We run a university space workshop that trains students to drive rovers remotely at desert field camps.
We need a lunar rover prototype that travels on wheel-legs.

1. We want two a year. Cost matters moderately. Our own shop has plain machines and must be able to make spares.
2. Ready to drive, it fits a crate of 1,000 × 550 × 700 mm inside (length, width, height) and weighs no more than 14 kg.
3. It covers 500 m in under an hour on firm ground and can turn on the spot.
4. It climbs a firm slope of 15 degrees and clears a stone 130 mm high between its wheels. The gaps between its feet take in a stone 100 mm across.
5. It falls off a 100 mm ledge on to firm, flat ground and drives on.
6. It runs two hours on a charge at an average draw of 40 W. We keep to 14.8 V batteries.
7. It carries at least 12 W of solar panels that recharge it in the field.
8. The driver gets a live forward view, at least 65 degrees wide, from which distance can be judged. The link uses the 2.4 GHz band.
9. It carries our water detector inside: 100 × 100 × 34 mm, 400 g, fixed by four M3 screws on an 80 mm square. The detector needs 9 V, 4 W and USB, and counts neutrons from the ground.
10. It works in dust, splashes, full sun and air at 40 °C.
11. A bystander can stop it by hand. It also stops within a second of losing its commands, and does not run away on the slope.
12. A failed drive can be changed with hand tools without aiming the cameras again.

---

## What each step asks of a wheel

I size the drives at the 14 kg limit, which is 137 N. A rover without a continuous rim lifts itself at every step, and on uneven ground two diagonal wheels may carry everything.

With five feet, each foot's round shoulders are centred 180 mm from the axle, 7.3 degrees either side of the spoke, and have a radius of 25 mm. Standing on two feet, the hub is 180·cos 28.7° + 25 = 183 mm high. On one foot it is 206 mm high, so it rises 23 mm a step. The next foot lies 86 mm ahead.

| Case at 14 kg | Working | Torque per wheel |
|---|---|---|
| Level step on two wheels | 69 N × 0.086 m | 5.9 N m |
| 15° slope, both rear wheels lifting | 83 N on the rear axle, lever 0.131 m, shared | 5.4 N m |
| 15° slope, one rear wheel alone | 83 N × 0.131 m | 10.9 N m |
| Skid turn, friction 0.9 | 34.3 N × 0.9 × 0.206 m | 6.4 N m |

The drive must therefore give 6 N m continuously and 12 N m for short periods.

## Feet, turning and springing

| Choice | Taken | Alternative | Why it loses |
|---|---|---|---|
| Feet per wheel | Five, with 119 mm open between them | Three | Lever 143 mm needs 9.8 N m on the level; belly clearance falls to 102 mm |
| | | Six | The opening shrinks to 85 mm, under the 100 mm stone |
| Turning | Skidding | Steered wheels | At 30° a foot swings 206·sin 30° = 103 mm inward, into the body |
| Springing | Springy feet | Rocker arms | They need width between body and wheels, and sealed pivots |
| Body | Screwed plates | Hollowed from one block | The block is 524 × 360 × 56 mm and weighs 28.5 kg |

The rigid body has a price: on rough ground a wheel can hang clear. That is why two wheels must be able to carry and lift the rover.

The spokes splay outward by 5.5 degrees. This opens the gap between a foot's inner edge and the body from 8 to 26 mm at the tip.

## A foot that is also the spring

Each foot is a closed loop of 2.5 mm strip, 36 mm wide, bolted to both sides of its spoke. Woven glass in polycarbonate has a bending stiffness of 20 GPa and a strength of 500 MPa. I estimate 76 N/mm for the loop, still to be tested. Plain polycarbonate is about eight times softer, so the loop would sag some 7 mm under 69 N instead of 1 mm. A 1 mm rubber tread gives grip and takes the wear.

The spoke is a solid 12 mm square bar of 7075-T6. Its weakest section is at the outer root screw, whose head sits in a hole 7.2 mm wide and 7 mm deep. I count this hole as if it went right through. A side load of 62 N in a skid, acting 168 mm away, then gives 10,400 N mm / 115 mm³ = 90 MPa there.

## Landing without breaking the gears

A 100 mm fall on two wheels puts 6.9 J into each, which the loop turns into √(2 × 6.9 × 76,000) ≈ 1,020 N. On a foot 86 mm ahead of the axle this makes 88 N m. The gearhead bears shocks of 22 N m, and a current limit does not act on a blow from outside.

So each wheel is clamped between a friction lining and a bronze washer by disc springs pressing with 1,950 N. It slips at 1,950 × (0.4 × 15.2 + 0.15 × 11.3) mm = 15 N m. That is above the drive's peak and below the gears' limit.

## Fitting the drive beside the cameras

The cameras sit in a recess 100 mm wide in the front. This leaves 96 mm between the recess cheek and the motor adapter. A flat brushless motor on a four-stage 42 mm planetary gearhead, with encoder, is 94 mm long. At 600:1 it turns the wheel at 10 rpm, and gives 6 N m rated and 12 N m peak. The output key sees 2,000 N / (16 × 1.5 mm²) = 83 MPa at peak.

Two ball bearings, 21 mm apart, keep wheel loads off the gearhead. The outer one is the weak link. In the fall it carries 2,300 N if the foot's inner edge touches, 3,200 N at its middle and 4,100 N at its outer edge, against a static rating of about 2,200 N. A wider spacing would need room that the gearhead already takes.

## A box that shops can make twice a year

No piece justifies a mould or a press tool at this volume.

| Pieces | Material | Process, and what it asks of the shape |
|---|---|---|
| Side and rear walls, cross members, front panels, cheeks | Aluminium 6061-T6 | Milled from flat bar; pocket corners of 6 mm radius |
| Camera bracket | Aluminium 6061-T6 | Milled from two sides; its top is drilled too |
| Bearing housings, motor adapters, lens hoods | Aluminium 6061-T6 | Turned; related bores cut in one chucking |
| Floor, lid, deck, trays, lintel | Aluminium 5052-H32 | Laser-cut, bent where needed; reliefs at bend ends |
| Hub discs and bosses | Aluminium 7075-T6 | Turned, then milled or drilled |
| Shafts, slip hubs, seal sleeves | Stainless steel 420 | Turned; the shaft's blind keyway needs a run-out hole |
| Thrust washers | Phosphor bronze | Laser-cut |
| Spokes | Aluminium 7075-T6 | Sawn square bar, jig-drilled and counterbored for the root screws |
| Loops | Glass twill in polycarbonate (PC) | Cut flat, formed hot round a block |
| Treads; gaskets; deck posts | Rubber CR; foam; acetal | Cut and heat-set; cut; turned |
| Circuit boards | FR4 | Placed and reflowed; through-hole headers soldered by hand |

One dowel between two screws locates each butt joint. Shoulder screws squeeze the 4 mm foam gaskets on lid and floor to 2.5 mm. Foil tape covers the upright seams.

## Power, pictures and cables

A 14.8 V, 6 Ah lithium-ion pack holds 89 Wh. Eighteen bought tiles of 0.85 W make 15.3 W. Two cameras, 58 mm apart and with 75-degree lenses, give depth. A bought computer and a two-antenna radio carry the link.

The driver boards' supply and signal leads run in saddles along the floor, and the motors' leads pass through windows in the cross members. No cable crosses a turning joint. Leads from the deck lie in long loops, so the lid can stand beside the open box while they are plugged in.

A latching stop button drops the motor relay, and so does a watchdog when the controller itself fails. Brake relays then short the motor windings. This slows a wheel but does not lock it. When only the commands fail, the controller keeps the relay closed and holds the wheels still.

## Building and opening it

The drives are built on the bench and bolted to the side walls. The cameras go on the front cross member, then the walls close round it. Floor, boards, battery and cables follow, then the lid with the deck on it, then the wheels.

To change a drive, the two wheels on its side come off first, as they cover the wall's screws. Then lid and floor come off and the side wall draws off its dowels. The cameras stay where they are. This takes 60 screws, new seam tape and two wheel nuts, each set on a torque arm to slip at 15 N m again. That is the price of a closed box.

## Check against the brief

| Target | Verdict |
|---|---|
| Crate | Met: at most 873 × 487 × 608 mm with the body level; tilted by one raised wheel, it is up to 20 mm wider, still within 1,000 × 550 × 700 mm |
| 14 kg | To be weighed: a tally with cables and payload comes to about 12 kg, which is my whole budget and 2 kg under the limit |
| 500 m in an hour | Met without slip: 1.25 m a turn at 10 rpm takes 40 minutes |
| Turn on the spot | To be tested: 6.4 N m is above the continuous rating, so turns on grippy rock must be short; with only two wheels on the ground it may reach 12.7 N m, above the peak. Before a turn the controller therefore stands all four wheels on two feet, and then turns them at equal speed, so that on flat ground they share the load. Rough ground needs about 700:1 gearing, for 7 and 14 N m; 500 m would then take 47 minutes |
| 15° slope | Torque not shown: 10.9 of 12 N m leaves only 9 % for drag and an off-centre load. Measure both, or gear down as for turning; grip to be tested |
| 130 mm stone; 100 mm gap | Met: 150 mm and 119 mm |
| 100 mm fall | Not assured: the outer bearing exceeds its static rating and may be marked. A stone under a foot's outer edge is not covered. The spokes lean outward and also bear the hub's slip torque, so they are solid: beside the root screw's hole 1,020 N × 16 mm / 115 mm³ + 15,000 N mm / 226 mm³ + 18 MPa = 226 MPa, against a yield of over 400. Tube of 6063-T6 with a 1 mm wall would bend even without that torque: 1,020 N × 16 mm / 83 mm³ + 31 MPa = 228 MPa, against a yield of 170. The choice of outer bearing stays open: its housing has only 0.5 mm to grow, and a bearing this slow may take twice its static rating only if it may run rough. Housing and wall must be redrawn for a larger one, unless you agree to this: after such a fall it must be felt for roughness, and changed if it grates |
| Two hours | Met with a new pack: 89 Wh / 40 W = 2.2 h; one that has lost over a tenth of its capacity falls short, so a 7 Ah pack (2.6 h) should replace it. Draw to be measured |
| 12 W solar | Rating met: 15.3 W. Field charging to be tested: it pauses when the pack passes 45 °C, which full sun at 40 °C may cause |
| View | Two cameras give depth, but the width isn't shown: if 75 degrees is the lens's diagonal, a 4:3 picture is 63 degrees wide, under 65. The maker must confirm it, or a wider lens is needed |
| Detector | Met: tray with holes on an 80 mm square, 49 mm of height for 34, 9 V and USB leads provided; 9 W covers its 4 W and the radio's 3 W, and neutrons pass the thin floor |
| Dust, splashes, 40 °C | To be tested: the box has no vents, and full sun may end a run early. A heat balance must first show whether the boards need a heat path to the floor |
| Stopping | Not met on a slope, to be tested on the level: after a stop on a slope the rover creeps until its wheels stand on two feet. When its commands fail, the controller instead keeps the relay closed and holds the wheels still under power; how long the motors bear that on 15° is to be tested. The stop button cuts this power and the rover still creeps, so on a slope it must be pressed from beside the rover, not from below. To stop the creeping needs a holding brake, for which 2 mm behind the motor is too little, or your answer on whether creeping will do. Stopping within a second isn't shown either: the controller's time-out must be set and measured |
| Drive change | Met, though slow |
| Cost | Not costed; quotes are needed before release |
| Spares from your shop | Partly: plain machines suit the turned, milled and drilled pieces; laser-cut sheet, circuit boards, the slip hub's hexagonal bore and the shaft's blind keyway need outside work or more tooling |

Standing the wheels on two feet before a turn, and holding them when commands fail, are matters of software and must work before the first drive.

design.py (build123d, millimetres) builds the pieces and their assembly, and ends with product, the parts list, where each made piece names the folder of its shop programs. Its other words: bodies: what moves as one, the first standing still; joins: how the copies of a body hold; joints: a tree, each at 0 in the pose drawn; holds_by: the pair that keeps a setting, or hand, or load; rolls: how it runs on the floor; cables: drawn only; order: each copy with the way it comes from, and how far; show: about six seconds of the product at work; along: threaded on before the wire is fixed; wobbles: wheels off centre; carries: the load of its use; yearly: how many are made in a year; spec: the ratings, loads, sizes and flows of such a product; drives: what moves each axis; tools: tool points with their payload. Part 1 of 3:

FILE: design.py
"""Lunar rover prototype on four five-spoked wheel-legs, each with a gear motor of its own."""

import math

from build123d import *


# Rover axes: origin midway between the hubs, x to its left, y to the rear, z up.
AXLE_Y = 230
WHEELS = {"front right": (-1, -1, -25), "rear right": (-1, 1, 3), "rear left": (1, 1, -1), "front left": (1, -1, 1)}  # side, end, spoke angle
HUB_HEIGHT, ROLL = 194.7, 2.8

# Frame
HALF_WIDTH, HALF_LENGTH, WALL_HEIGHT, WALL = 180, 262, 56, 6
MID = 2  # middle of the walls above the axles
RECESS_X, RECESS_Y = 50, 216
SKIN, POCKET_HEIGHT, POCKET_CORNER, RIB = 2, 46, 6, 12
SIDE_RIBS, REAR_RIBS = (-186, -96, 0, 96, 186), (-168, -60, 60, 168)
PANEL_SCREW_Z, MEMBER_SCREW_Z = 14, 16
CORNER_SCREW_Y = 252  # holds floor and lid down at each corner
MEMBER_Y, MEMBER_T, MEMBER_WEB = 204, 10, 2.5
MEMBER_POCKET, MEMBER_NOTCH = (316, POCKET_HEIGHT), 114
WINDOW_X, WINDOW, CAMERA_WINDOW, WINDOW_CHAMFER = 97, (76, 24), (14, 20), 0.5  # cable ways
COVER_SCREW_X = (-150, -75, 75, 150)
CHEEK_POCKET = 28
DOWEL_D, DOWEL_L, DOWEL_SEAT, DOWEL_TIGHT, DOWEL_SLIP, DOWEL_AIR = 3, 8, 5, 2.98, 3.02, 0.5  # one in each butt joint, between its two screws
TAPE, TAPE_EDGE = (25, WALL_HEIGHT, 0.1), 1  # foil over the upright seams, from gasket to gasket and from so near the corner
TAPE_FOLD = 7  # in the recess it is folded into the corner, with so much on the cross member
INNER_X = HALF_WIDTH - WALL
PANEL_LENGTH = INNER_X - RECESS_X - WALL
PANEL_X = INNER_X - PANEL_LENGTH / 2
PANEL_RIBS = (RIB / 2 - PANEL_LENGTH / 2, 0, PANEL_LENGTH / 2 - RIB / 2)
CHEEK_LENGTH = HALF_LENGTH - MEMBER_Y
WALL_FOOT, WALL_TOP = MID - WALL_HEIGHT / 2, MID + WALL_HEIGHT / 2

# Screw holes: clearance, tap drill, countersink
CLEAR = {2: 2.2, 3: 3.4, 4: 4.5}
TAP_DRILL = {2: 1.6, 3: 2.5, 4: 3.3}
BLIND = {2: (4.5, 6), 3: (7.5, 9.5), 4: (9.5, 12)}  # depth of thread and of drill
SINK, SUNK_HEAD = {3: 6.8, 4: 9.2}, {3: 6.72, 4: 8.96}

# Floor, lid and trays
SHEET, BEND_R, LIP, LIP_GAP, RELIEF = 1.5, 1.5, 8, 0.5, 1
SILL_HALF, NOTCH_RELIEF, TAB_RELIEF = 41, 5, 3
GASKET_T, GASKET_GAP, GASKET_EAR = 4, 2.5, 5  # soft closed-cell foam on floor and lid, squeezed by 38 %: of these 1.5 the sheet gives back under 0.1 between two screws
CLINCH_M4, STANDOFF_D, STANDOFF_H, STANDOFF_THREAD = 5.4, 4.2, 8, 4.5  # the standoffs are blind, and keep the floor closed
RIM_SCREW_D, RIM_SCREW_HEAD, RIM_SCREW_THREAD, RIM_HOLE = 4, (6.5, 1), 6, 4.2  # the shoulder stops on the wall and sets the gasket's squeeze
RIM_SHOULDER = GASKET_GAP + SHEET
FLOOR_Z = WALL_FOOT - GASKET_GAP
LID_Z = WALL_TOP + GASKET_GAP
LID_TOP = LID_Z + SHEET
SHELF_Z = FLOOR_Z - SHEET + STANDOFF_H

# Drive, measured along the axle from the rover's middle
# The unit is of the class of Faulhaber's 42GPT on a flat 3216 BXT H: 94 long, where 96 lie between adapter and cheek
GEAR_FACE, GEAR_D, GEAR_PILOT, GEAR_PILOT_H, GEAR_CIRCLE, GEAR_THREAD = 152, 42, 25, 2, 35, 8
GEAR_NOSE, GEAR_STAGE, GEAR_STAGES, MOTOR_FLANGE = 24, 11, 4, 3
MOTOR_D, MOTOR_L, ENCODER_L, MOTOR_PLUG = 32, 17, 6, (16, 6, 8)
OUTPUT_D, OUTPUT_L = 12, 24
OUTPUT_KEY, OUTPUT_KEY_AT, OUTPUT_KEY_SINK, SOCKET_KEYWAY = (4, 20), 13, 2.5, 7.8  # DIN 6885: 42 MPa on its flank at rated torque, 83 at peak
CARRIER = (24, 3)
FLANGE_D, FLANGE_CIRCLE, ADAPTER_T, REGISTER_D, REGISTER_H = 51, 43, 5, 48, 1.5
HEAD_ROOM, SPIGOT_D, LIP_D, LIP_W = (6, 5.5), 32, 25, 1
INNER_BEARING, OUTER_BEARING = (20, 32, 7, 23.8), (15, 28, 7, 19.2)  # 6804-2RS and 6902-2RS: bore, outside, width, inner ring; each drawn as its two rings
SLEEVE_AT, END_FLOAT = 185, 0.2  # the inner rings are pressed against the shaft's collar; the outer rings slide in H7 bores, between the housing's lip and the adapter
SEAL_BORE, SEAL_D, SEAL_W = 20, 28, 4
NOSE_ROOM = 0.9  # keeps the turning slip hub off the housing's nose and its seal, with the shaft floated inward
O_RING_CORD, O_RING_SEAT = 1.5, (36.2, 1.15)
SHAFT_START, SOCKET_DEPTH, RUN_OUT_D, COLLAR_D, COLLAR_STEP = 155, 21.5, 4.5, 22.5, (18.5, 1)
KEY_END_ROOM = 1  # between the key's tip and the end of its keyway, so that end loads stay on the bearings
SHAFT_END, THREAD_D, THREAD_START, HEX_FLATS, HEX_CORNERS = 218, 10, 205, 13, 14.5
HALL_D, HALL_PITCH, HALL_L, HALL_LEAD, HALL_ANGLE, HALL_GAP, HALL_NOTCH = 5, 0.5, 17, 1.8, 22.5, 2, (6, 9)
MAGNET_D, MAGNET_H, MAGNET_POCKET = 3, 2, 3.1  # it turns with the spokes, so the index holds after a slip
PLAY, LEAD_IN = 0.04, 0.5
RING_GRIP, SEAL_GRIP = 0.005, 0.2  # the bearings' catalogue fit k5, and the seal's rubber case
GEAR_L = GEAR_NOSE + GEAR_STAGES * GEAR_STAGE + MOTOR_FLANGE
HOUSING_AT, SLEEVE_BORE = GEAR_FACE + ADAPTER_T, OUTER_BEARING[0]
INNER_AT, OUTER_AT = HOUSING_AT + END_FLOAT, SLEEVE_AT - OUTER_BEARING[2]

# Slip hub: the wheel nut's springs press the boss with 1950 N between a lining (friction 0.4 at radius 15.2) and a bronze washer (0.15 at 11.3).
SLIP_D, SLIP_T, JOURNAL_D = 38, 2.5, 20
LINING_BORE, LINING_T, WEAR_ROOM = 21, 1, 0.5
THRUST_D, THRUST_T, THRUST_PLAY = 25, 2, 0.2
SPRINGS, SPRING_BORE, SPRING_D, SPRING_T, SPRING_FREE, SPRING_FITTED = 3, 10.2, 23, 1.25, 1.9, 1.5
BOSS_END, BOSS_D, BOSS_PILOT, BOSS_CIRCLE = 201, 45, 26, 34
SKIRT_D, SKIRT_BORE, SKIRT_AT, SKIRT_END = 50, 39, 185.5, 192.5  # keeps sand off the lining, and carries the magnet
SLIP_AT = SLEEVE_AT + LIP_W + SEAL_W + NOSE_ROOM
LINING_AT, SPRINGS_AT = SLIP_AT + SLIP_T, BOSS_END + THRUST_T
BOSS_AT, NUT_AT = LINING_AT + LINING_T, SPRINGS_AT + SPRINGS * SPRING_FITTED
JOURNAL_END, SHAFT_SHOULDER = BOSS_END - WEAR_ROOM, SPRINGS_AT - WEAR_ROOM
HALL_R, HALL_AT = (SKIRT_D + SKIRT_BORE) / 4, SKIRT_AT - HALL_GAP - HALL_L

# Wheel
SPOKES, SPLAY = 5, 5.5
DISC_AT, DISC_D, DISC_T = 199, 88, 4
DISC_HOLE, DISC_HOLE_R = 12, 28
BAR, HEAD_SEAT, SPOKE_ROOT, SPOKE_TIP = 12, 5, 19, 105  # a spoke is solid, with so much left under the heads of its root screws
SEAT_WIDTH, SEAT_DEPTH, SEAT_CORNER = 12.1, 1.2, 2  # a spoke lies in a seat, whose flanks take the torque: 80 MPa at peak
ROOT_HOLES, LOOP_HOLES, BOLT_HOLE, ACCESS_HOLE = (27, 38), (85, 96), 4.3, 7.2
STRAP_T, STRAP_WIDTH, STRAP_END, STRAP_START = 2.5, 36, 18, 78
TREAD_T, TREAD_LAP = 1, 4
NECK_R, NECK_ANGLE, FLANK, SHOULDER_R, CROWN_FLAT, CROWN_ANGLE = 60, 44, 22, 23, 3, 11
SHOULDER_ANGLE = 90 + NECK_ANGLE - CROWN_ANGLE

# Cameras
CAMERA_X, CAMERA_Z, BRACKET_Y = 29, 8, 241
BRACKET, PLATE_CORNER = (95, 37), 1.5
CAMERA_WELL, CAMERA_WELL_THREAD, CAMERA_WAY = 21, 10, 12  # depth of the well and of its thread, and the lead's hole
CAMERA_POST, CAMERA_POST_FLATS, CAMERA_POST_STUD, CAMERA_POST_THREAD = 30, 4, 3, 4  # they bring the camera forward into its hood
CAMERA_BOARD, CAMERA_CORNER, CAMERA_HOLES, CAMERA_PLUG = 18, 2, 14, 5
LENS_D, LENS_L, LENS_HOLDER, LENS_LOCK = 14, 22, 10, (15, 2)  # M12 x 0.5, its focus held by a lock ring; lenses that stand 18 to 25 off the board fit
BRACKET_SCREW_Z, BRACKET_DOWEL_X = 8, 8
BRACKET_RING, BRACKET_GROOVE, TAPE_ROOM = (78, 30, 7), 2, 0.5  # middle line and width of the groove round the cross member's holes
LINTEL_Y, LINTEL_SLOT, LINTEL_SLOT_Y, LINTEL_SCREWS, LINTEL_SCREW_Y = 247, (66, 3), 222, (-17, 17), 231
LINTEL_THREAD = (4.5, 6)  # depth of thread and of drill, short of the wells
HOOD_D, HOOD_STEP, HOOD_FRONT_D, HOOD_L, HOOD_MOUTH, HOOD_EDGE = 36, 25, 33.5, 47, 27, 1
HOOD_THREAD, HOOD_THREAD_L, HOOD_RELIEF, HOOD_BORE, HOOD_RING_SEAT = 30, 8, (28.4, 2), 26, 33.4  # M30 x 1
GLASS_D, GLASS_T, GLASS_AT, GLASS_PLAY, GLASS_LEDGE = 25, 2, 36, 0.2, (21, 1.5)  # bedded in silicone; from the lens's tip the mouth leaves 86 degrees free
BRACKET_DEPTH = BRACKET_Y - MEMBER_Y

# Solar deck and antennas
POST_D, POST_H, DECK_T, DECK_X, DECK_FRONT, DECK_REAR, DECK_CORNER, EAR_R = 8, 7, 2, 159, -210, 231, 3, 6
POSTS = [(0, -208)] + [(x, y) for x in (-165, 165) for y in (-76, 76, 219)]
TILE, TILE_PITCH, TILE_COUNT, TILES_Y = (100, 69, 3), (102, 70.5), (3, 6), 15
TILE_WINDOW, TILE_PADS = (88, 50), 76
TAB_WIDTH, TAB_BEND_Y, TAB_LENGTH, TAB_ANGLE, TAB_R = 64, 235, 25, 4, 2
ANTENNA_X, ANTENNA_AT, ANTENNA_GAP = 22, 15, 3.5
ANTENNA = [(0, 11), (7, 11), (7, 12.5), (26, 13), (26, 12), (28, 12), (28, 13), (283, 13), (311, 8.4), (346, 7.6), (347, 6.6), (349, 7.6), (355, 7.2)]  # height, diameter
SMA_D, SMA_HOLE, SMA_L, SMA_FLATS, SMA_NUT = 6.35, 6.5, 11, 8, 2  # RP-SMA, 1/4-36
SMA_TAIL, SMA_ELBOW = 6.5, (4.3, 8)  # a right-angle jack: its lead leaves so far below the tab and so far forward
GROMMET_HOLE, GROMMET_BORE, GROMMET_D, GROMMET_RIM = 6, 2.5, 9, 1.5
GROMMETS = [(-ANTENNA_X, 176), (ANTENNA_X, 176), (-110, 156)]  # all over the open middle bay
DECK_Z = LID_TOP + POST_H
TILES = [((i - 1) * TILE_PITCH[0], TILES_Y + (j - 2.5) * TILE_PITCH[1]) for j in range(TILE_COUNT[1]) for i in range(TILE_COUNT[0])]

BOARD_T, BOARD_HOLE, BOARD_CORNER = 1.6, 3.2, 3
SHELVES = {
    "Power board": ((104, 140), (94, 128), [(-116, 85)]),
    "Driver board": ((96, 66), (86, 56), [(0, -150), (0, 150)]),
    "Controller board": ((76, 76), (66, 66), [(112, 10)]),
    "Computer": ((55, 86), (48, 78), [(120, -105)]),
    "Radio": ((60, 90), (52, 82), [(118, 125)]),
    "Battery tray": ((77, 166), (60, 156), [(0, 0)]),
    "Payload tray": ((102, 126), (86, 114), [(-115, -105)]),
}
SOCKETS = {  # JST family, ways, x, y, angle; on the power board, two sockets take the same plug only if they may be exchanged
    "Power board": {"J8": ("XH", 4, 36, -57, 90), "J11": ("XH", 6, 36, -40.5, 90), "J6": ("VH", 4, 36, -21, -90), "J7": ("VH", 4, 36, -2, -90), "J1": ("VH", 3, 36, 15, -90), "J2": ("VH", 2, 36, 28.5, -90),
                    "J3": ("XH", 3, 36, 40.5, 90), "J5": ("XH", 5, 36, 54.5, 90), "J4": ("XH", 5, 20, 64, 0), "J9": ("XH", 2, 24, -62, 0), "J10": ("XH", 2, 13, -62, 0)},
    "Driver board": {"J1": ("VH", 4, -24, 26, 0), "J2": ("XH", 10, -42, 0, 90), "J3": ("XH", 10, 42, 0, 90), "J4": ("XH", 3, -31, -28, 0), "J5": ("XH", 3, 31, -28, 0), "J6": ("XH", 12, 14, 27, 0)},
    "Controller board": {"J1": ("XH", 6, -31, 0, 90), "J2": ("XH", 12, 0, -31, 0), "J3": ("XH", 12, 0, 31, 0), "J4": ("XH", 4, 31, 0, 90)},
}
JST = {"XH": (2.5, 4.9, 5.75, 7, 9.8, 1), "VH": (3.96, 5.8, 9.7, 9.7, 16.5, 1.7)}  # shrouded headers: pitch, length past the pins, width, height, mated height, hole
VH_PEG = (-1.5, 3.4, 1.45)  # the peg that clocks a VH header: its place from pin 1, and its hole
BATTERY, TRAY_LIP, BATTERY_LEAD = (76, 140, 22), 12, (-24, 58)
BATTERY_LIP_L, STOP_TAB, STOP_GAP = 130, 30, 1
STRAP_BAND = (20, 1.2)
PAYLOAD_SIZE, PAYLOAD_HOLES, PAYLOAD_WINDOW = (100, 100, 34), 80, 60
SADDLE, SADDLE_Z, SADDLE_BASE, LANE_X = (13, 18), 11, 16, 52
SADDLES = [(-LANE_X, y) for y in (-75, 0, 106)] + [(LANE_X, y) for y in (-95, -50, 70, 106)]
SWITCH_X, SWITCH_HOLE, STOP_HOLE = 28, 12.2, 16.2
PANEL_SEAL_W, PANEL_SEAL_T, PANEL_SEAL_GAP = 2, 1, 0.8  # a rubber washer under the shoulder of each, which its nut squeezes
LEVER_TILT, LEVER_PIVOT, STOP_TRAVEL = 10, 7.8, 4

UP = (Align.CENTER, Align.CENTER, Align.MIN)
DOWN = (Align.CENTER, Align.CENTER, Align.MAX)
CUT = Mode.SUBTRACT


# ---------------------------------------------------------------- features

def corners(pitch_x, pitch_y):
    return [(s * pitch_x / 2, t * pitch_y / 2) for s in (-1, 1) for t in (-1, 1)]


def circle_of(diameter, count, start=0):
    return [(diameter / 2 * math.cos(a), diameter / 2 * math.sin(a)) for a in (math.radians(start + 360 * k / count) for k in range(count))]


def between(ribs):
    """Middle and length of the pockets between ribs."""
    return [((a + b) / 2, b - a - RIB) for a, b in zip(ribs, ribs[1:])]


def half_section(points):
    """The half section of a turned piece from (diameter, z) corners, to be revolved about Z."""
    with BuildSketch(Plane.XZ, mode=Mode.PRIVATE) as section:
        with BuildLine():
            Polyline(*[(d / 2, z) for d, z in points], close=True)
        make_face()
    return section.sketch


def tapped(holes):
    """Cuts tapped holes, each (mouth, direction, size, depth of thread, depth of drill)."""
    for mouth, direction, size, thread, drill in holes:
        with Locations(Plane(mouth, z_dir=direction)):
            Cylinder(size / 2, thread, align=UP, mode=CUT)
            if drill > thread:
                Cylinder(TAP_DRILL[size] / 2, drill, align=UP, mode=CUT)


def reamed(holes):
    """Cuts holes for dowels, each (mouth, direction, diameter, depth)."""
    for mouth, direction, diameter, depth in holes:
        with Locations(Plane(mouth, z_dir=direction)):
            Cylinder(diameter / 2, depth, align=UP, mode=CUT)


def end_holes(length, thickness, spread, size, ends=(-1, 1)):
    return [((s * length / 2, y, thickness / 2), (-s, 0, 0), size, *BLIND[size]) for s in ends for y in (-spread, spread)]


def edge_holes(places):
    """Threads for the screws of floor and lid."""
    return [((x, s * WALL_HEIGHT / 2, WALL / 2), (0, -s, 0), 3, *BLIND[3]) for s in (-1, 1) for x in places]


def dowel_seats(length, thickness, ends=(-1, 1)):
    return [((s * length / 2, 0, thickness / 2), (-s, 0, 0), DOWEL_TIGHT, DOWEL_SEAT + DOWEL_AIR) for s in ends]


def dowel_sockets(places):
    """Blind holes in a wall's inner face, which slip over the dowels of the next plate."""
    return [((x, 0, WALL), (0, 0, -1), DOWEL_SLIP, DOWEL_L - DOWEL_SEAT + DOWEL_AIR) for x in places]


def lip_section(start, end, height):
    """A lip turned up from a sheet's edge; the sheet lies left of the way from start to end."""
    along = (Vector(end) - Vector(start)).normalized()
    with BuildSketch(Plane(start, x_dir=(along.Y, -along.X, 0), z_dir=-along), mode=Mode.PRIVATE) as section:
        with Locations((0, SHEET + BEND_R)):
            Circle(BEND_R + SHEET)
            Circle(BEND_R, mode=CUT)
            Rectangle(BEND_R + SHEET, BEND_R + SHEET, align=(Align.MIN, Align.MAX), mode=Mode.INTERSECT)
        with Locations((BEND_R, SHEET + BEND_R)):
            Rectangle(SHEET, height - SHEET - BEND_R, align=Align.MIN)
    return section.sketch


# ---------------------------------------------------------------- frame: x along the plate, y up, z from its outer face inward

WALL_AXLES = [(s * AXLE_Y, -MID) for s in (-1, 1)]
SIDE_HOLES_M4 = [(x + u, y + v) for x, y in WALL_AXLES for u, v in circle_of(FLANGE_CIRCLE, 4, 45)] + corners(2 * MEMBER_Y - MEMBER_T, 2 * MEMBER_SCREW_Z)
SIDE_HOLES_M3 = corners(2 * HALF_LENGTH - WALL, 2 * PANEL_SCREW_Z)
SIDE_SCREWS = (-CORNER_SCREW_Y, *SIDE_RIBS, CORNER_SCREW_Y)
SIDE_TAPS = edge_holes(SIDE_SCREWS)
HALL_PLACE = circle_of(2 * HALL_R, 1, HALL_ANGLE)[0]  # from the axle: upward, and along the wall
SIDE_HALLS = [(x + HALL_PLACE[1], y + HALL_PLACE[0]) for x, y in WALL_AXLES]
SIDE_SOCKETS = dowel_sockets([s * x for s in (-1, 1) for x in (MEMBER_Y - MEMBER_T / 2, HALF_LENGTH - WALL / 2)])
PANEL_TAPS, PANEL_SEATS = end_holes(PANEL_LENGTH, WALL, PANEL_SCREW_Z, 3) + edge_holes([0]), dowel_seats(PANEL_LENGTH, WALL)
REAR_TAPS, REAR_SEATS = end_holes(2 * INNER_X, WALL, PANEL_SCREW_Z, 3) + edge_holes(REAR_RIBS[1:-1]), dowel_seats(2 * INNER_X, WALL)
REAR_HOLES = [(-SWITCH_X, SWITCH_HOLE), (0, STOP_HOLE), (SWITCH_X, SWITCH_HOLE)]
CHEEK_AXLE, CHEEK_JOINT = HALF_LENGTH - AXLE_Y - CHEEK_LENGTH / 2, WALL / 2 - CHEEK_LENGTH / 2
CHEEK_TAPS = end_holes(CHEEK_LENGTH, WALL, PANEL_SCREW_Z, 3, ends=[1]) + edge_holes([CHEEK_AXLE])
CHEEK_SEATS, CHEEK_SOCKETS = dowel_seats(CHEEK_LENGTH, WALL, ends=[1]), dowel_sockets([CHEEK_JOINT])
CHEEK_HOLES = [(CHEEK_JOINT, s * PANEL_SCREW_Z) for s in (-1, 1)]
MEMBER_HEIGHT = WALL_HEIGHT + 2 * GASKET_GAP
MEMBER_RIM = (MEMBER_HEIGHT - MEMBER_POCKET[1]) / 2
MEMBER_TAPS = end_holes(2 * INNER_X, MEMBER_T, MEMBER_SCREW_Z, 4) + [((x, -MEMBER_HEIGHT / 2, MEMBER_T / 2), (0, 1, 0), 3, MEMBER_RIM, MEMBER_RIM) for x in COVER_SCREW_X]
MEMBER_SEATS = dowel_seats(2 * INNER_X, MEMBER_T)
MEMBER_SOCKETS = [(s * x, y) for s in (-1, 1) for x, y in ((RECESS_X + WALL / 2, 0), (BRACKET_DOWEL_X, CAMERA_Z - MID))]
MEMBER_HOLES_M3 = corners(2 * RECESS_X + WALL, 2 * PANEL_SCREW_Z)
MEMBER_HOLES_M4 = [(0, CAMERA_Z - MID + s * BRACKET_SCREW_Z) for s in (-1, 1)]
MEMBER_WINDOWS = [((s * WINDOW_X, 0), WINDOW) for s in (-1, 1)] + [((s * CAMERA_X, CAMERA_Z - MID), CAMERA_WINDOW) for s in (-1, 1)]


def wall_plate(length, ribs=()):
    """A wall, pocketed from inside between its ribs. Its corners are square, so that the butt joints close up to the gaskets."""
    with BuildPart(mode=Mode.PRIVATE) as plate:
        with BuildSketch():
            Rectangle(length, WALL_HEIGHT)
        extrude(amount=WALL)
        for middle, span in between(ribs):
            with BuildSketch(Plane.XY.offset(SKIN)):
                with Locations((middle, 0)):
                    RectangleRounded(span, POCKET_HEIGHT, POCKET_CORNER)
            extrude(amount=WALL, mode=CUT)
    return plate.part


def make_side_wall():
    with BuildPart() as wall:
        add(wall_plate(2 * HALF_LENGTH, SIDE_RIBS))
        with Locations(Plane.XY.offset(WALL)):
            with Locations(*WALL_AXLES):
                CounterBoreHole(SPIGOT_D / 2, O_RING_SEAT[0] / 2, O_RING_SEAT[1])
            with Locations(*SIDE_HOLES_M4):
                Hole(CLEAR[4] / 2)
            with Locations(*SIDE_HOLES_M3):
                Hole(CLEAR[3] / 2)
            with Locations(*SIDE_HALLS):
                Hole(HALL_D / 2)
        tapped(SIDE_TAPS)
        reamed(SIDE_SOCKETS)
    return wall.part


def make_front_panel():
    with BuildPart() as panel:
        add(wall_plate(PANEL_LENGTH, PANEL_RIBS))
        tapped(PANEL_TAPS)
        reamed(PANEL_SEATS)
    return panel.part


def make_rear_wall():
    with BuildPart() as wall:
        add(wall_plate(2 * INNER_X, REAR_RIBS))
        for x, diameter in REAR_HOLES:
            with Locations((x, 0)):
                Hole(diameter / 2)
        tapped(REAR_TAPS)
        reamed(REAR_SEATS)
    return wall.part


def make_left_cheek():
    with BuildPart() as cheek:
        add(wall_plate(CHEEK_LENGTH))
        with BuildSketch(Plane.XY.offset(SKIN)):
            with Locations((CHEEK_AXLE, -MID)):
                Circle(CHEEK_POCKET / 2)
        extrude(amount=WALL, mode=CUT)
        with Locations(*CHEEK_HOLES):
            Hole(CLEAR[3] / 2)
        tapped(CHEEK_TAPS)
        reamed(CHEEK_SEATS + CHEEK_SOCKETS)
    return cheek.part


def make_right_cheek():
    with BuildPart() as cheek:
        add(make_left_cheek())
        mirror(about=Plane.XZ, mode=Mode.REPLACE)
    return cheek.part


def member_outline():
    """Top and foot stand proud and carry lid and floor, but for a notch in which the gasket crosses."""
    with BuildSketch(mode=Mode.PRIVATE) as outline:
        Rectangle(2 * INNER_X, MEMBER_HEIGHT)
        with GridLocations(0, WALL_HEIGHT + 3 * POCKET_CORNER, 1, 2):
            RectangleRounded(MEMBER_NOTCH + 2 * POCKET_CORNER, 3 * POCKET_CORNER, POCKET_CORNER, mode=CUT)
    return outline.sketch


def make_cross_member():
    with BuildPart() as member:
        extrude(member_outline(), amount=MEMBER_T)
        with BuildSketch(Plane.XY.offset(MEMBER_WEB)):
            RectangleRounded(*MEMBER_POCKET, POCKET_CORNER)
        extrude(amount=MEMBER_T, mode=CUT)
        with BuildSketch():
            for place, size in MEMBER_WINDOWS:
                with Locations(place):
                    RectangleRounded(*size, POCKET_CORNER)
        extrude(amount=MEMBER_WEB, mode=CUT)
        chamfer(member.edges(Select.LAST).filter_by(Axis.Z, reverse=True), WINDOW_CHAMFER)  # no sharp edge beside the cables
        with BuildSketch():
            with Locations(*MEMBER_HOLES_M3):
                Circle(CLEAR[3] / 2)
            with Locations(*MEMBER_HOLES_M4):
                Circle(CLEAR[4] / 2)
            with Locations(*MEMBER_SOCKETS):
                Circle(DOWEL_SLIP / 2)
        extrude(amount=MEMBER_WEB, mode=CUT)
        tapped(MEMBER_TAPS)
        reamed(MEMBER_SEATS)
    return member.part


# ---------------------------------------------------------------- sheet metal: the outer face on z = 0, lips upward

PAN_X, PAN_Y, PAN_NOTCH = HALF_WIDTH + LIP_GAP - BEND_R, HALF_LENGTH + LIP_GAP - BEND_R, RECESS_X - LIP_GAP + BEND_R
NOTCH_END = -RECESS_Y - NOTCH_RELIEF
PAN_LIPS = [((PAN_X, RELIEF - PAN_Y), (PAN_X, PAN_Y - RELIEF)), ((-PAN_X, PAN_Y - RELIEF), (-PAN_X, RELIEF - PAN_Y)), ((PAN_X - RELIEF, PAN_Y), (RELIEF - PAN_X, PAN_Y)),
            ((PAN_NOTCH + RELIEF, -PAN_Y), (PAN_X - RELIEF, -PAN_Y)), ((RELIEF - PAN_X, -PAN_Y), (-PAN_NOTCH - RELIEF, -PAN_Y)),
            ((PAN_NOTCH, NOTCH_END), (PAN_NOTCH, RELIEF - PAN_Y)), ((-PAN_NOTCH, RELIEF - PAN_Y), (-PAN_NOTCH, NOTCH_END))]
SILL = ((-SILL_HALF, -RECESS_Y - RELIEF), (SILL_HALF, -RECESS_Y - RELIEF))
MEMBER_SCREWS = [(x, t * (MEMBER_Y - MEMBER_T / 2)) for t in (-1, 1) for x in COVER_SCREW_X]
RIM_SCREWS = ([(s * (HALF_WIDTH - WALL / 2), y) for s in (-1, 1) for y in SIDE_SCREWS] + [(s * PANEL_X, WALL / 2 - HALF_LENGTH) for s in (-1, 1)]
              + [(x, HALF_LENGTH - WALL / 2) for x in REAR_RIBS[1:-1]] + [(s * (RECESS_X + WALL / 2), -AXLE_Y) for s in (-1, 1)])
STANDOFFS = [(x + u, y + v) for size, pitch, places in SHELVES.values() for x, y in places for u, v in corners(*pitch)]


def pan_outline():
    """The flat of floor and lid, up to their bends, with a relief at each corner."""
    with BuildSketch(mode=Mode.PRIVATE) as outline:
        Rectangle(2 * PAN_X, 2 * PAN_Y)
        with Locations((0, -RECESS_Y)):
            Rectangle(2 * PAN_NOTCH, PAN_Y, align=(Align.CENTER, Align.MAX), mode=CUT)
            Rectangle(2 * (PAN_NOTCH + RELIEF), NOTCH_RELIEF, align=(Align.CENTER, Align.MAX), mode=CUT)
        with Locations(*corners(2 * PAN_X, 2 * PAN_Y), (PAN_NOTCH, -PAN_Y), (-PAN_NOTCH, -PAN_Y)):
            Circle(RELIEF, mode=CUT)
    return outline.sketch


def floor_flat():
    with BuildSketch(mode=Mode.PRIVATE) as flat:
        add(pan_outline())
        with Locations((0, -RECESS_Y)):
            Rectangle(2 * SILL_HALF, RELIEF, align=(Align.CENTER, Align.MAX))
        with Locations(*MEMBER_SCREWS):
            Circle(CLEAR[3] / 2, mode=CUT)
    return flat.sketch


def lid_flat():
    """Seen from inside, so x is mirrored."""
    with BuildSketch(mode=Mode.PRIVATE) as flat:
        add(pan_outline())
        with Locations(*[(-x, y) for x, y in GROMMETS]):
            Circle(GROMMET_HOLE / 2, mode=CUT)
    return flat.sketch


def lipped(flat, lips, height):
    with BuildPart(mode=Mode.PRIVATE) as sheet:
        extrude(flat, amount=SHEET)
        for start, end in lips:
            extrude(lip_section(start, end, height), amount=-math.dist(start, end))
    return sheet.part


def make_floor():
    with BuildPart() as floor:
        add(lipped(floor_flat(), PAN_LIPS + [SILL], LIP))
        with Locations(*RIM_SCREWS):
            Cylinder(RIM_HOLE / 2, SHEET + RELIEF, align=UP, mode=CUT)
        with Locations(*STANDOFFS):
            Hole(STANDOFF_D / 2)
    return floor.part


def make_lid():
    with BuildPart() as lid:
        add(lipped(lid_flat(), PAN_LIPS, LIP))
        with Locations(*POSTS):
            Hole(CLINCH_M4 / 2)
        with Locations(*RIM_SCREWS):
            Cylinder(RIM_HOLE / 2, SHEET + RELIEF, align=UP, mode=CUT)
    return lid.part


def box_outline(inset):
    """The walls from above, so far inside their outer faces."""
    with BuildSketch(mode=Mode.PRIVATE) as outline:
        Rectangle(2 * (HALF_WIDTH - inset), 2 * (HALF_LENGTH - inset))
        with Locations((0, inset - MEMBER_Y)):
            Rectangle(2 * (RECESS_X + inset), HALF_LENGTH, align=(Align.CENTER, Align.MAX), mode=CUT)
    return outline.sketch


def make_gasket():
    """A band on the walls' edges, with an ear inside each screw; floor and lid take the same."""
    with BuildPart() as gasket:
        with BuildSketch():
            add(box_outline(0))
            add(box_outline(WALL), mode=CUT)
            with Locations(*RIM_SCREWS):
                Circle(GASKET_EAR)
            add(box_outline(0), mode=Mode.INTERSECT)
            with Locations(*RIM_SCREWS):
                Circle(RIM_SCREW_D / 2, mode=CUT)
        extrude(amount=GASKET_T)
    return gasket.part


def make_seam_tape():
    with BuildPart() as tape:
        Box(*TAPE, align=UP)
    return tape.part


def make_recess_tape():
    """Folded into the corner between cross member and cheek."""
    width, height, thickness = TAPE
    with BuildPart() as tape:
        with BuildSketch():
            Rectangle(TAPE_FOLD, thickness, align=Align.MIN)
            Rectangle(thickness, width - TAPE_FOLD, align=Align.MIN)
        extrude(amount=height / 2, both=True)
    return tape.part


TRAY_X, TRAY_STOP = SHELVES["Battery tray"][0][0] / 2 - BEND_R + RELIEF, BATTERY[1] / 2 + STOP_GAP - BEND_R
BATTERY_LIPS = [((s * TRAY_X, -s * BATTERY_LIP_L / 2), (s * TRAY_X, s * BATTERY_LIP_L / 2)) for s in (-1, 1)]
BATTERY_LIPS += [((s * STOP_TAB / 2, s * (TRAY_STOP + RELIEF)), (-s * STOP_TAB / 2, s * (TRAY_STOP + RELIEF))) for s in (-1, 1)]
PAYLOAD_LIPS = [((s * SHELVES["Payload tray"][0][0] / 2, -s * PAYLOAD_SIZE[1] / 2), (s * SHELVES["Payload tray"][0][0] / 2, s * PAYLOAD_SIZE[1] / 2)) for s in (-1, 1)]


def tray_flat(name, half_width, lip_length):
    """A tray's floor: ears for its four screws, and a short neck out to the bend of each side lip."""
    (width, length), pitch, places = SHELVES[name]
    with BuildSketch(mode=Mode.PRIVATE) as flat:
        RectangleRounded(2 * (half_width - RELIEF), length, BOARD_CORNER)
        Rectangle(2 * half_width, lip_length)
        with Locations(*corners(*pitch)):
            Circle(CLEAR[3] / 2, mode=CUT)
    return flat.sketch


def battery_tray_flat():
    with BuildSketch(mode=Mode.PRIVATE) as flat:
        add(tray_flat("Battery tray", TRAY_X, BATTERY_LIP_L))
        with Locations(*[(0, s * (TRAY_STOP + TRAY_LIP)) for s in (-1, 1)]):
            Rectangle(STOP_TAB + 2 * TAB_RELIEF, 2 * TRAY_LIP, mode=CUT)
        Rectangle(STOP_TAB, 2 * (TRAY_STOP + RELIEF))
    return flat.sketch


def payload_tray_flat():
    with BuildSketch(mode=Mode.PRIVATE) as flat:
        add(tray_flat("Payload tray", PAYLOAD_LIPS[1][0][0], PAYLOAD_SIZE[1]))
        RectangleRounded(PAYLOAD_WINDOW, PAYLOAD_WINDOW, POCKET_CORNER, mode=CUT)  # the detector counts neutrons from the ground, which pass the closed floor
        with Locations(*corners(PAYLOAD_HOLES, PAYLOAD_HOLES)):
            Circle(CLEAR[3] / 2, mode=CUT)
    return flat.sketch


def make_battery_tray():
    with BuildPart() as tray:
        add(lipped(battery_tray_flat(), BATTERY_LIPS, TRAY_LIP))
    return tray.part


def make_payload_tray():
    with BuildPart() as tray:
        add(lipped(payload_tray_flat(), PAYLOAD_LIPS, TRAY_LIP))
    return tray.part


# ---------------------------------------------------------------- solar deck

TAB = Pos(0, TAB_BEND_Y, DECK_T + TAB_R) * Rot(TAB_ANGLE, 0, 0) * Pos(0, 0, -DECK_T - TAB_R)  # the antenna tab, beyond its bend


def deck_flat():
    with BuildSketch(mode=Mode.PRIVATE) as flat:
        with Locations((0, (DECK_FRONT + DECK_REAR) / 2)):
            RectangleRounded(2 * DECK_X, DECK_REAR - DECK_FRONT, DECK_CORNER)
        for x, y in POSTS:
            with Locations((x - math.copysign(EAR_R / 2, x) if x else 0, y)):
                SlotOverall(3 * EAR_R, 2 * EAR_R)
        with Locations((0, TAB_BEND_Y)):
            Rectangle(TAB_WIDTH, TAB_LENGTH, align=(Align.CENTER, Align.MAX))
        with Locations(*TILES):
            RectangleRounded(*TILE_WINDOW, DECK_CORNER, mode=CUT)
        with Locations(*POSTS):
            Circle(CLEAR[4] / 2, mode=CUT)
    return flat.sketch


def tab_flat():
    with BuildSketch(mode=Mode.PRIVATE) as flat:
        Rectangle(TAB_WIDTH, TAB_LENGTH, align=(Align.CENTER, Align.MIN))
        fillet(flat.vertices().group_by(Axis.Y)[-1], DECK_CORNER)
        with Locations(*[(x, ANTENNA_AT) for x in (-ANTENNA_X, 0, ANTENNA_X)]):
            Circle(SMA_HOLE / 2, mode=CUT)
    return flat.sketch


def make_deck_plate():
    with BuildPart() as deck:
        extrude(deck_flat(), amount=DECK_T)
        revolve(deck.faces().sort_by(Axis.Y)[-1], Axis((0, TAB_BEND_Y, DECK_T + TAB_R), (1, 0, 0)), TAB_ANGLE)
        extrude(TAB * tab_flat(), amount=DECK_T)
    return deck.part


def make_deck_post():
    with BuildPart() as post:
        Cylinder(POST_D / 2, POST_H, align=UP)
        Hole(CLEAR[4] / 2)
    return post.part


def make_solar_tile():
    with BuildPart() as tile:
        with BuildSketch():
            RectangleRounded(*TILE[:2], 1.5)
        extrude(amount=TILE[2])
        chamfer(tile.edges().group_by(Axis.Z)[-1], 0.8)
    return tile.part


def make_antenna():
    top, tip = ANTENNA[-1]
    with BuildPart() as antenna:
        revolve(half_section([(0, 0), *[(d, z) for z, d in ANTENNA], (0, top)]), Axis.Z)
        fillet(antenna.edges().group_by(Axis.Z)[-1], 0.4 * tip)
        with Locations((0, 0, 30)):
            with GridLocations(4.5, 0, 2, 1):
                Box(0.7, 14, 10, align=UP, mode=CUT)  # leaves of the knuckle
        Cylinder(SMA_D / 2, SMA_L - DECK_T - ANTENNA_GAP, align=UP, mode=CUT)
    return antenna.part


def make_antenna_socket():
    with BuildPart() as socket:
        Cylinder(SMA_D / 2, SMA_L, align=UP)
        with BuildSketch():
            RegularPolygon(SMA_FLATS / 2, 6, major_radius=False)
        extrude(amount=-SMA_NUT)
        Cylinder(2.5, SMA_TAIL, align=DOWN)
        with Locations(Plane((0, 0, -SMA_ELBOW[0]), z_dir=(0, -1, 0))):
            Cylinder(1.8, SMA_ELBOW[1], align=UP)
    return socket.part


def make_grommet():
    with BuildPart() as grommet:
        with Locations((0, 0, GROMMET_RIM / 2), (0, 0, -SHEET - GROMMET_RIM / 2)):
            Cylinder(GROMMET_D / 2, GROMMET_RIM)
        fillet(grommet.edges(), 0.4 * GROMMET_RIM)
        Cylinder(GROMMET_HOLE / 2, SHEET, align=DOWN)
        Hole(GROMMET_BORE / 2)
    return grommet.part


# ---------------------------------------------------------------- cameras: z forward from the cross member, y up

CAMERA_PLACES = [(-CAMERA_X, 0), (CAMERA_X, 0)]
WELL_FLOOR, WELL_D = BRACKET_DEPTH - CAMERA_WELL, HOOD_THREAD - 1
CAMERA_POSTS = [(x + u, y + v) for x, y in CAMERA_PLACES for u, v in corners(CAMERA_HOLES, CAMERA_HOLES)]
BRACKET_TAPS = ([((x, y, WELL_FLOOR), (0, 0, -1), 2, *BLIND[2]) for x, y in CAMERA_POSTS]
                + [((0, s * BRACKET_SCREW_Z, 0), (0, 0, 1), 4, *BLIND[4]) for s in (-1, 1)]
                + [((x, BRACKET[1] / 2, LINTEL_SCREW_Y - MEMBER_Y), (0, -1, 0), 3, *LINTEL_THREAD) for x in LINTEL_SCREWS])
BRACKET_SEATS = [((s * BRACKET_DOWEL_X, 0, 0), (0, 0, 1), DOWEL_TIGHT, DOWEL_SEAT + DOWEL_AIR) for s in (-1, 1)]
BRACKET_LAND = RECESS_X - TAPE_FOLD - 1  # beyond it the back stands clear of the tape
HOOD_NECK = [(HOOD_THREAD - 1.4, -HOOD_THREAD_L), (HOOD_THREAD, 0.7 - HOOD_THREAD_L), (HOOD_THREAD, -HOOD_RELIEF[1]), (HOOD_RELIEF[0], -HOOD_RELIEF[1]), (HOOD_RELIEF[0], 0), (HOOD_D, 0)]
HOOD_OUTSIDE = [(HOOD_FRONT_D - 2 * HOOD_EDGE, HOOD_L), (HOOD_FRONT_D, HOOD_L - HOOD_EDGE), (HOOD_FRONT_D, HOOD_STEP), (HOOD_D, HOOD_STEP)]
HOOD_FRONT = [(HOOD_MOUTH + 2 * LEAD_IN, HOOD_L), (HOOD_MOUTH, HOOD_L - LEAD_IN), (HOOD_MOUTH, GLASS_AT + GLASS_T), (GLASS_D + GLASS_PLAY, GLASS_AT + GLASS_T), (GLASS_D + GLASS_PLAY, GLASS_AT),
              (GLASS_LEDGE[0], GLASS_AT)]
HOOD_BACK = [(HOOD_BORE + LEAD_IN, -HOOD_THREAD_L), (HOOD_BORE, LEAD_IN - HOOD_THREAD_L), (HOOD_BORE, GLASS_AT - GLASS_LEDGE[1]), (GLASS_LEDGE[0], GLASS_AT - GLASS_LEDGE[1])]


def ring_line(off):
    """The outline that lies so far outside the middle of the bracket's O-ring."""
    length, width, corner = BRACKET_RING
    return length + 2 * off, width + 2 * off, corner + off

def make_camera_bracket():
    with BuildPart() as bracket:
        with BuildSketch():
            RectangleRounded(*BRACKET, PLATE_CORNER)
        extrude(amount=BRACKET_DEPTH)
        with BuildSketch():
            Rectangle(*BRACKET)
            Rectangle(2 * BRACKET_LAND, BRACKET[1], mode=CUT)
        extrude(amount=TAPE_ROOM, mode=CUT)
        with BuildSketch():
            RectangleRounded(*ring_line(BRACKET_GROOVE / 2))
            RectangleRounded(*ring_line(-BRACKET_GROOVE / 2), mode=CUT)
        extrude(amount=O_RING_SEAT[1], mode=CUT)
        with Locations(*[(x, y, BRACKET_DEPTH) for x, y in CAMERA_PLACES]):
            CounterBoreHole(CAMERA_WAY / 2, WELL_D / 2, CAMERA_WELL)
            CounterBoreHole(HOOD_THREAD / 2, HOOD_RING_SEAT / 2, O_RING_SEAT[1], CAMERA_WELL_THREAD)
        tapped(BRACKET_TAPS)
        reamed(BRACKET_SEATS)
    return bracket.part


def make_bracket_o_ring():
    with BuildPart() as ring:
        with BuildSketch(mode=Mode.PRIVATE) as middle:
            RectangleRounded(*BRACKET_RING)
        with BuildSketch(Plane.YZ):
            with Locations((BRACKET_RING[1] / 2, 0)):
                Circle(O_RING_CORD / 2)
        sweep(path=middle.wire())
    return ring.part


def make_lintel():
    with BuildPart() as lintel:
        with BuildSketch():
            with Locations((0, -LINTEL_Y)):
                RectangleRounded(BRACKET[0], LINTEL_Y - MEMBER_Y - LEAD_IN, PLATE_CORNER, align=(Align.CENTER, Align.MIN))
            with Locations((0, -LINTEL_SLOT_Y)):
                SlotOverall(*LINTEL_SLOT, mode=CUT)
            with Locations(*[(x, -LINTEL_SCREW_Y) for x in LINTEL_SCREWS]):
                Circle(CLEAR[3] / 2, mode=CUT)
        extrude(amount=SHEET)
    return lintel.part


def make_lens_hood():
    with BuildPart() as hood:
        revolve(half_section(HOOD_NECK + HOOD_OUTSIDE[::-1] + HOOD_FRONT + HOOD_BACK[::-1]), Axis.Z)
    return hood.part


def make_camera():
    with BuildPart() as camera:
        with BuildSketch():
            RectangleRounded(CAMERA_BOARD, CAMERA_BOARD, CAMERA_CORNER)
            with GridLocations(CAMERA_HOLES, CAMERA_HOLES, 2, 2):
                Circle(CLEAR[2] / 2, mode=CUT)
        extrude(amount=BOARD_T)
        with Locations((0, 0, BOARD_T)):
            Cylinder(LENS_D / 2, LENS_L, align=UP)  # holder and lens
        chamfer(camera.edges().group_by(Axis.Z)[-1], LEAD_IN)
        with Locations((0, 0, BOARD_T + LENS_HOLDER)):
            Cylinder(LENS_LOCK[0] / 2, LENS_LOCK[1], align=UP)
        with Locations((0, 0, BOARD_T + LENS_L)):
            Cone(3, 6, 1, align=DOWN, mode=CUT)
        Box(9, 5, CAMERA_PLUG, align=DOWN)
    return camera.part


def make_camera_post():
    with BuildPart() as post:
        with BuildSketch():
            RegularPolygon(CAMERA_POST_FLATS / 2, 6, major_radius=False)
        extrude(amount=CAMERA_POST)
        Cylinder(1, CAMERA_POST_STUD, align=DOWN)
        with Locations((0, 0, CAMERA_POST)):
            Hole(1, CAMERA_POST_THREAD)
    return post.part


# ---------------------------------------------------------------- drive: z along the axle, outward

C = LEAD_IN
SEAL_AT, COLLAR = SLEEVE_AT + LIP_W, (INNER_AT + INNER_BEARING[2], OUTER_AT)
NOSE_END, BORE_STEP, RIM_AT = SEAL_AT + SEAL_W, COLLAR[0] + C, HOUSING_AT + REGISTER_H
HOUSING_BACK = [(REGISTER_D - PLAY - 2 * C, HOUSING_AT), (REGISTER_D - PLAY, HOUSING_AT + C), (REGISTER_D - PLAY, RIM_AT + END_FLOAT), (FLANGE_D, RIM_AT + END_FLOAT)]
HOUSING_NOSE = [(SPIGOT_D - PLAY - 2 * C, NOSE_END), (SPIGOT_D - PLAY, NOSE_END - C), (SPIGOT_D - PLAY, INNER_X), (FLANGE_D, INNER_X)]
SEAL_SEAT = [(SEAL_D + 2 * C, NOSE_END), (SEAL_D, NOSE_END - C), (SEAL_D, SEAL_AT), (LIP_D, SEAL_AT)]
BEARING_BORES = [(INNER_BEARING[1] + 2 * C, HOUSING_AT), (INNER_BEARING[1], HOUSING_AT + C), (INNER_BEARING[1], BORE_STEP), (OUTER_BEARING[1] + 2 * C, BORE_STEP),
                 (OUTER_BEARING[1], BORE_STEP + C), (OUTER_BEARING[1], SLEEVE_AT), (LIP_D, SLEEVE_AT)]
HOUSING_PROFILE = HOUSING_BACK + HOUSING_NOSE[::-1] + SEAL_SEAT + BEARING_BORES[::-1]
HOUSING_SCREWS, ADAPTER_SCREWS, GEAR_SCREWS = circle_of(FLANGE_CIRCLE, 4, 45), circle_of(FLANGE_CIRCLE, 4), circle_of(GEAR_CIRCLE, 4, 45)
HOUSING_TAPS = [((x, y, INNER_X), (0, 0, -1), 4, *BLIND[4]) for x, y in HOUSING_SCREWS]
HALL = Rot(0, 0, HALL_ANGLE) * Pos(HALL_R, 0, HALL_AT)  # the switch's inner end; its lead leaves along x, through a notch in the housing
MAGNET = Pos(HALL_R, 0, SKIRT_AT)  # in line with the first spoke
ADAPTER_PROFILE = [(GEAR_PILOT + C, GEAR_FACE), (FLANGE_D - 2 * C, GEAR_FACE), (FLANGE_D, GEAR_FACE + C), (FLANGE_D, RIM_AT), (REGISTER_D + C, RIM_AT),
                   (REGISTER_D, RIM_AT - C / 2), (REGISTER_D, HOUSING_AT), (GEAR_PILOT, HOUSING_AT), (GEAR_PILOT, GEAR_FACE + C / 2)]
ADAPTER_TAPS = [((x, y, HOUSING_AT), (0, 0, -1), 3, ADAPTER_T, ADAPTER_T) for x, y in ADAPTER_SCREWS]
HEX_AT, RUN_OUT_AT = SLIP_AT - C, GEAR_FACE + OUTPUT_KEY_AT + OUTPUT_KEY[1] / 2 + KEY_END_ROOM - RUN_OUT_D / 2
SHAFT_BACK = [(INNER_BEARING[0] - 2 * C, SHAFT_START), (INNER_BEARING[0] + RING_GRIP, SHAFT_START + 2 * C), (INNER_BEARING[0] + RING_GRIP, COLLAR[0]), (COLLAR_D, COLLAR[0])]
SHAFT_FRONT = [(THREAD_D - 2, SHAFT_END), (THREAD_D, SHAFT_END - 1), (THREAD_D, SHAFT_SHOULDER), (HEX_CORNERS - C, SHAFT_SHOULDER), (HEX_CORNERS, SHAFT_SHOULDER - C / 2),
               (HEX_CORNERS, HEX_AT), (SLEEVE_BORE - PLAY, HEX_AT - C), (SLEEVE_BORE - PLAY, SLEEVE_AT),
               (SLEEVE_BORE + RING_GRIP, SLEEVE_AT - C), (SLEEVE_BORE + RING_GRIP, OUTER_AT), (COLLAR_STEP[0], OUTER_AT), (COLLAR_STEP[0], OUTER_AT - COLLAR_STEP[1]), (COLLAR_D, OUTER_AT - COLLAR_STEP[1])]
SHAFT_PROFILE = SHAFT_BACK + SHAFT_FRONT[::-1] + [(0, SHAFT_END), (0, SHAFT_START + SOCKET_DEPTH), (OUTPUT_D, SHAFT_START + SOCKET_DEPTH), (OUTPUT_D, SHAFT_START + C), (OUTPUT_D + 2 * C, SHAFT_START)]
SLEEVE_PROFILE = [(SLEEVE_BORE, SLEEVE_AT), (SEAL_BORE - 2 * C, SLEEVE_AT), (SEAL_BORE, SLEEVE_AT + C), (SEAL_BORE, SLIP_AT - C), (SEAL_BORE - 2 * C, SLIP_AT), (SLEEVE_BORE, SLIP_AT)]


def make_bearing_housing():
    with BuildPart() as housing:
        revolve(half_section(HOUSING_PROFILE), Axis.Z)
        tapped(HOUSING_TAPS)
        with Locations(*[(x, y, INNER_X) for x, y in ADAPTER_SCREWS]):
            CounterBoreHole(CLEAR[3] / 2, HEAD_ROOM[0] / 2, HEAD_ROOM[1])
        with BuildSketch(Plane.XY.offset(INNER_X)):
            SlotCenterPoint(circle_of(FLANGE_D, 1, HALL_ANGLE)[0], HALL_PLACE, HALL_NOTCH[0])
        extrude(amount=-HALL_NOTCH[1], mode=CUT)
    return housing.part


def make_motor_adapter():
    with BuildPart() as adapter:
        revolve(half_section(ADAPTER_PROFILE), Axis.Z)
        tapped(ADAPTER_TAPS)
        with Locations(*[(x, y, HOUSING_AT) for x, y in GEAR_SCREWS]):
            CounterSinkHole(CLEAR[4] / 2, SINK[4] / 2, counter_sink_angle=90)
    return adapter.part


def make_wheel_shaft():
    with BuildPart() as shaft:
        revolve(half_section(SHAFT_PROFILE), Axis.Z)
        with BuildSketch(Plane.XY.offset(HEX_AT)):
            Circle(COLLAR_D / 2)
            RegularPolygon((HEX_FLATS - PLAY) / 2, 6, major_radius=False, mode=CUT)
        extrude(amount=SHAFT_SHOULDER - HEX_AT, mode=CUT)
        with Locations((0, 0, SHAFT_START)):
            Box(SOCKET_KEYWAY, OUTPUT_KEY[0], RUN_OUT_AT - SHAFT_START, align=(Align.MIN, Align.CENTER, Align.MIN), mode=CUT)
        with Locations(Plane((0, 0, RUN_OUT_AT), z_dir=(1, 0, 0))):
            Cylinder(RUN_OUT_D / 2, COLLAR_D, align=UP, mode=CUT)  # the blind keyway's tool runs out here
    return shaft.part


def make_seal_sleeve():
    with BuildPart() as sleeve:
        revolve(half_section(SLEEVE_PROFILE), Axis.Z)
    return sleeve.part


def make_gearhead():
    with BuildPart() as gearhead:
        Cylinder(GEAR_D / 2, GEAR_L, align=DOWN)
        chamfer(gearhead.edges(), 0.4)
        with BuildSketch(*[Plane.XY.offset(-GEAR_NOSE - GEAR_STAGE * stage) for stage in range(GEAR_STAGES + 1)]):
            Circle(GEAR_D / 2)
            Circle(GEAR_D / 2 - 0.4, mode=CUT)
        extrude(amount=0.5, mode=CUT)  # joints of the ring gears and of the motor's flange
        Cylinder((GEAR_PILOT - PLAY) / 2, GEAR_PILOT_H, align=UP)
        with Locations(*GEAR_SCREWS):
            Cylinder(2, GEAR_THREAD, align=DOWN, mode=CUT)
        Cylinder(OUTPUT_D / 2 + 0.05, 2 * GEAR_THREAD, mode=CUT)
        with Locations((0, 0, -GEAR_THREAD)):
            Cylinder(CARRIER[0] / 2 + 0.05, CARRIER[1] + 0.1, mode=CUT)
    return gearhead.part


def make_motor():
    with BuildPart() as motor:
        with Locations((0, 0, -GEAR_L)):
            Cylinder(MOTOR_D / 2, MOTOR_L, align=DOWN)
        with Locations((0, MOTOR_D / 2 - 2, 1 - GEAR_L - MOTOR_L)):
            Box(MOTOR_PLUG[0], MOTOR_PLUG[1] + 2, MOTOR_PLUG[2], align=(Align.CENTER, Align.MIN, Align.MIN))  # ten-way plug for windings, Hall sensors and encoder
    return motor.part


def make_encoder():
    with BuildPart() as encoder:
        with Locations((0, 0, -GEAR_L - MOTOR_L)):
            Cylinder(MOTOR_D / 2 - 0.5, ENCODER_L, align=DOWN)
        fillet(encoder.edges().group_by(Axis.Z)[0], 1)
    return encoder.part


def make_gear_output():
    with BuildPart() as output:
        with Locations((0, 0, -GEAR_THREAD)):
            Cylinder((OUTPUT_D - PLAY / 2) / 2, GEAR_THREAD + OUTPUT_L, align=UP)
            Cylinder(CARRIER[0] / 2, CARRIER[1])
        chamfer(output.edges().group_by(Axis.Z)[-1], 0.4)
        with BuildSketch(Plane.YZ.offset(OUTPUT_D / 2 - OUTPUT_KEY_SINK)):
            with Locations((0, OUTPUT_KEY_AT)):
                SlotOverall(OUTPUT_KEY[1], OUTPUT_KEY[0], rotation=90)
        extrude(amount=OUTPUT_KEY[0], mode=CUT)
    return output.part


def make_key(width, length):
    with BuildPart() as key:
        with BuildSketch(Plane.YZ):
            SlotOverall(length, width, rotation=90)
        extrude(amount=width)
    return key.part


def make_ring(bore, outside, width):
    with BuildPart() as ring:
        Cylinder(outside / 2, width, align=UP)
        Hole(bore / 2)
    return ring.part


def make_inner_ring(bore, outside, width, ring):
    return make_ring(bore, ring, width)


def make_outer_ring(bore, outside, width, ring):
    return make_ring(ring + 0.6, outside, width)


def make_shaft_seal():
    room = SEAL_D + SEAL_GRIP - SEAL_BORE
    case = [(0.93, 0), (1, 0.1), (1, 0.9), (0.93, 1), (0.76, 1), (0.72, 0.95), (0.72, 0.28)]
    lip = [(0.3, 0.28), (0.25, 0.42), (0.3, 0.56), (0.4, 0.66), (0.3, 0.76), (0.3, 0.95), (0.23, 0.95), (0, 0.72), (0.2, 0.28), (0.22, 0)]
    with BuildPart() as seal:
        revolve(half_section([(SEAL_BORE + a * room, b * SEAL_W) for a, b in case] + [(SEAL_BORE + 2 * a * SEAL_W, b * SEAL_W) for a, b in lip]), Axis.Z)
    return seal.part


def make_o_ring(bore):
    with BuildPart() as ring:
        Torus((bore + O_RING_CORD) / 2, O_RING_CORD / 2)
    return ring.part


def make_pin(diameter, length):
    with BuildPart() as pin:
        Cylinder(diameter / 2, length, align=UP)
        chamfer(pin.edges(), 0.2)
    return pin.part


# ---------------------------------------------------------------- wheel

SLIP_OUTSIDE = [(JOURNAL_D - PLAY - 2 * C, JOURNAL_END), (JOURNAL_D - PLAY, JOURNAL_END - C), (JOURNAL_D - PLAY, LINING_AT), (SLIP_D, LINING_AT)]
BOSS_OUTSIDE = [(BOSS_PILOT - PLAY - C, BOSS_END), (BOSS_PILOT - PLAY, BOSS_END - C), (BOSS_PILOT - PLAY, DISC_AT), (BOSS_D, DISC_AT), (BOSS_D, SKIRT_END), (SKIRT_D - 2 * C, SKIRT_END), (SKIRT_D, SKIRT_END - C)]
BOSS_RIM = [(SKIRT_D - C, SKIRT_AT), (SKIRT_D, SKIRT_AT + C / 2)]
BOSS_INSIDE = [(SKIRT_BORE + C, SKIRT_AT), (SKIRT_BORE, SKIRT_AT + C), (SKIRT_BORE, BOSS_AT), (JOURNAL_D + 2 * C, BOSS_AT), (JOURNAL_D, BOSS_AT + C), (JOURNAL_D, BOSS_END)]
BOSS_SCREWS = circle_of(BOSS_CIRCLE, SPOKES, 180 / SPOKES)
BOSS_TAPS = [((x, y, DISC_AT), (0, 0, -1), 3, DISC_AT - BOSS_AT, DISC_AT - BOSS_AT) for x, y in BOSS_SCREWS]
DISH = (DISC_D / 2 - SPOKE_ROOT) * math.tan(math.radians(SPLAY))
DISC_PROFILE = [(BOSS_PILOT + 2 * C, DISC_AT), (2 * SPOKE_ROOT, DISC_AT), (DISC_D, DISC_AT + DISH), (DISC_D, DISC_AT + DISH + DISC_T), (2 * SPOKE_ROOT, DISC_AT + DISC_T),
                (BOSS_PILOT, DISC_AT + DISC_T), (BOSS_PILOT, DISC_AT + C)]
SEAT_AT, SEAT_START = DISC_AT + DISC_T - SEAT_DEPTH, SPOKE_ROOT - 2 * SEAT_CORNER
SPOKE_SEATS = [Rot(0, 0, 360 * k / SPOKES) * Pos(SPOKE_ROOT, 0, SEAT_AT) * Rot(0, -SPLAY, 0) * Pos(-SPOKE_ROOT, 0, BAR / 2) for k in range(SPOKES)]
DISC_BACK = -BAR / 2 - (DISC_T - SEAT_DEPTH) * math.cos(math.radians(SPLAY))  # from a spoke's middle


def make_slip_hub():
    with BuildPart() as hub:
        revolve(half_section([(0, JOURNAL_END), *SLIP_OUTSIDE, (SLIP_D, SLIP_AT + C), (SLIP_D - 2 * C, SLIP_AT), (0, SLIP_AT)]), Axis.Z)
        with BuildSketch(Plane.XY.offset(SLIP_AT)):
            RegularPolygon(HEX_FLATS / 2, 6, major_radius=False)
        extrude(amount=JOURNAL_END - SLIP_AT, mode=CUT)
    return hub.part
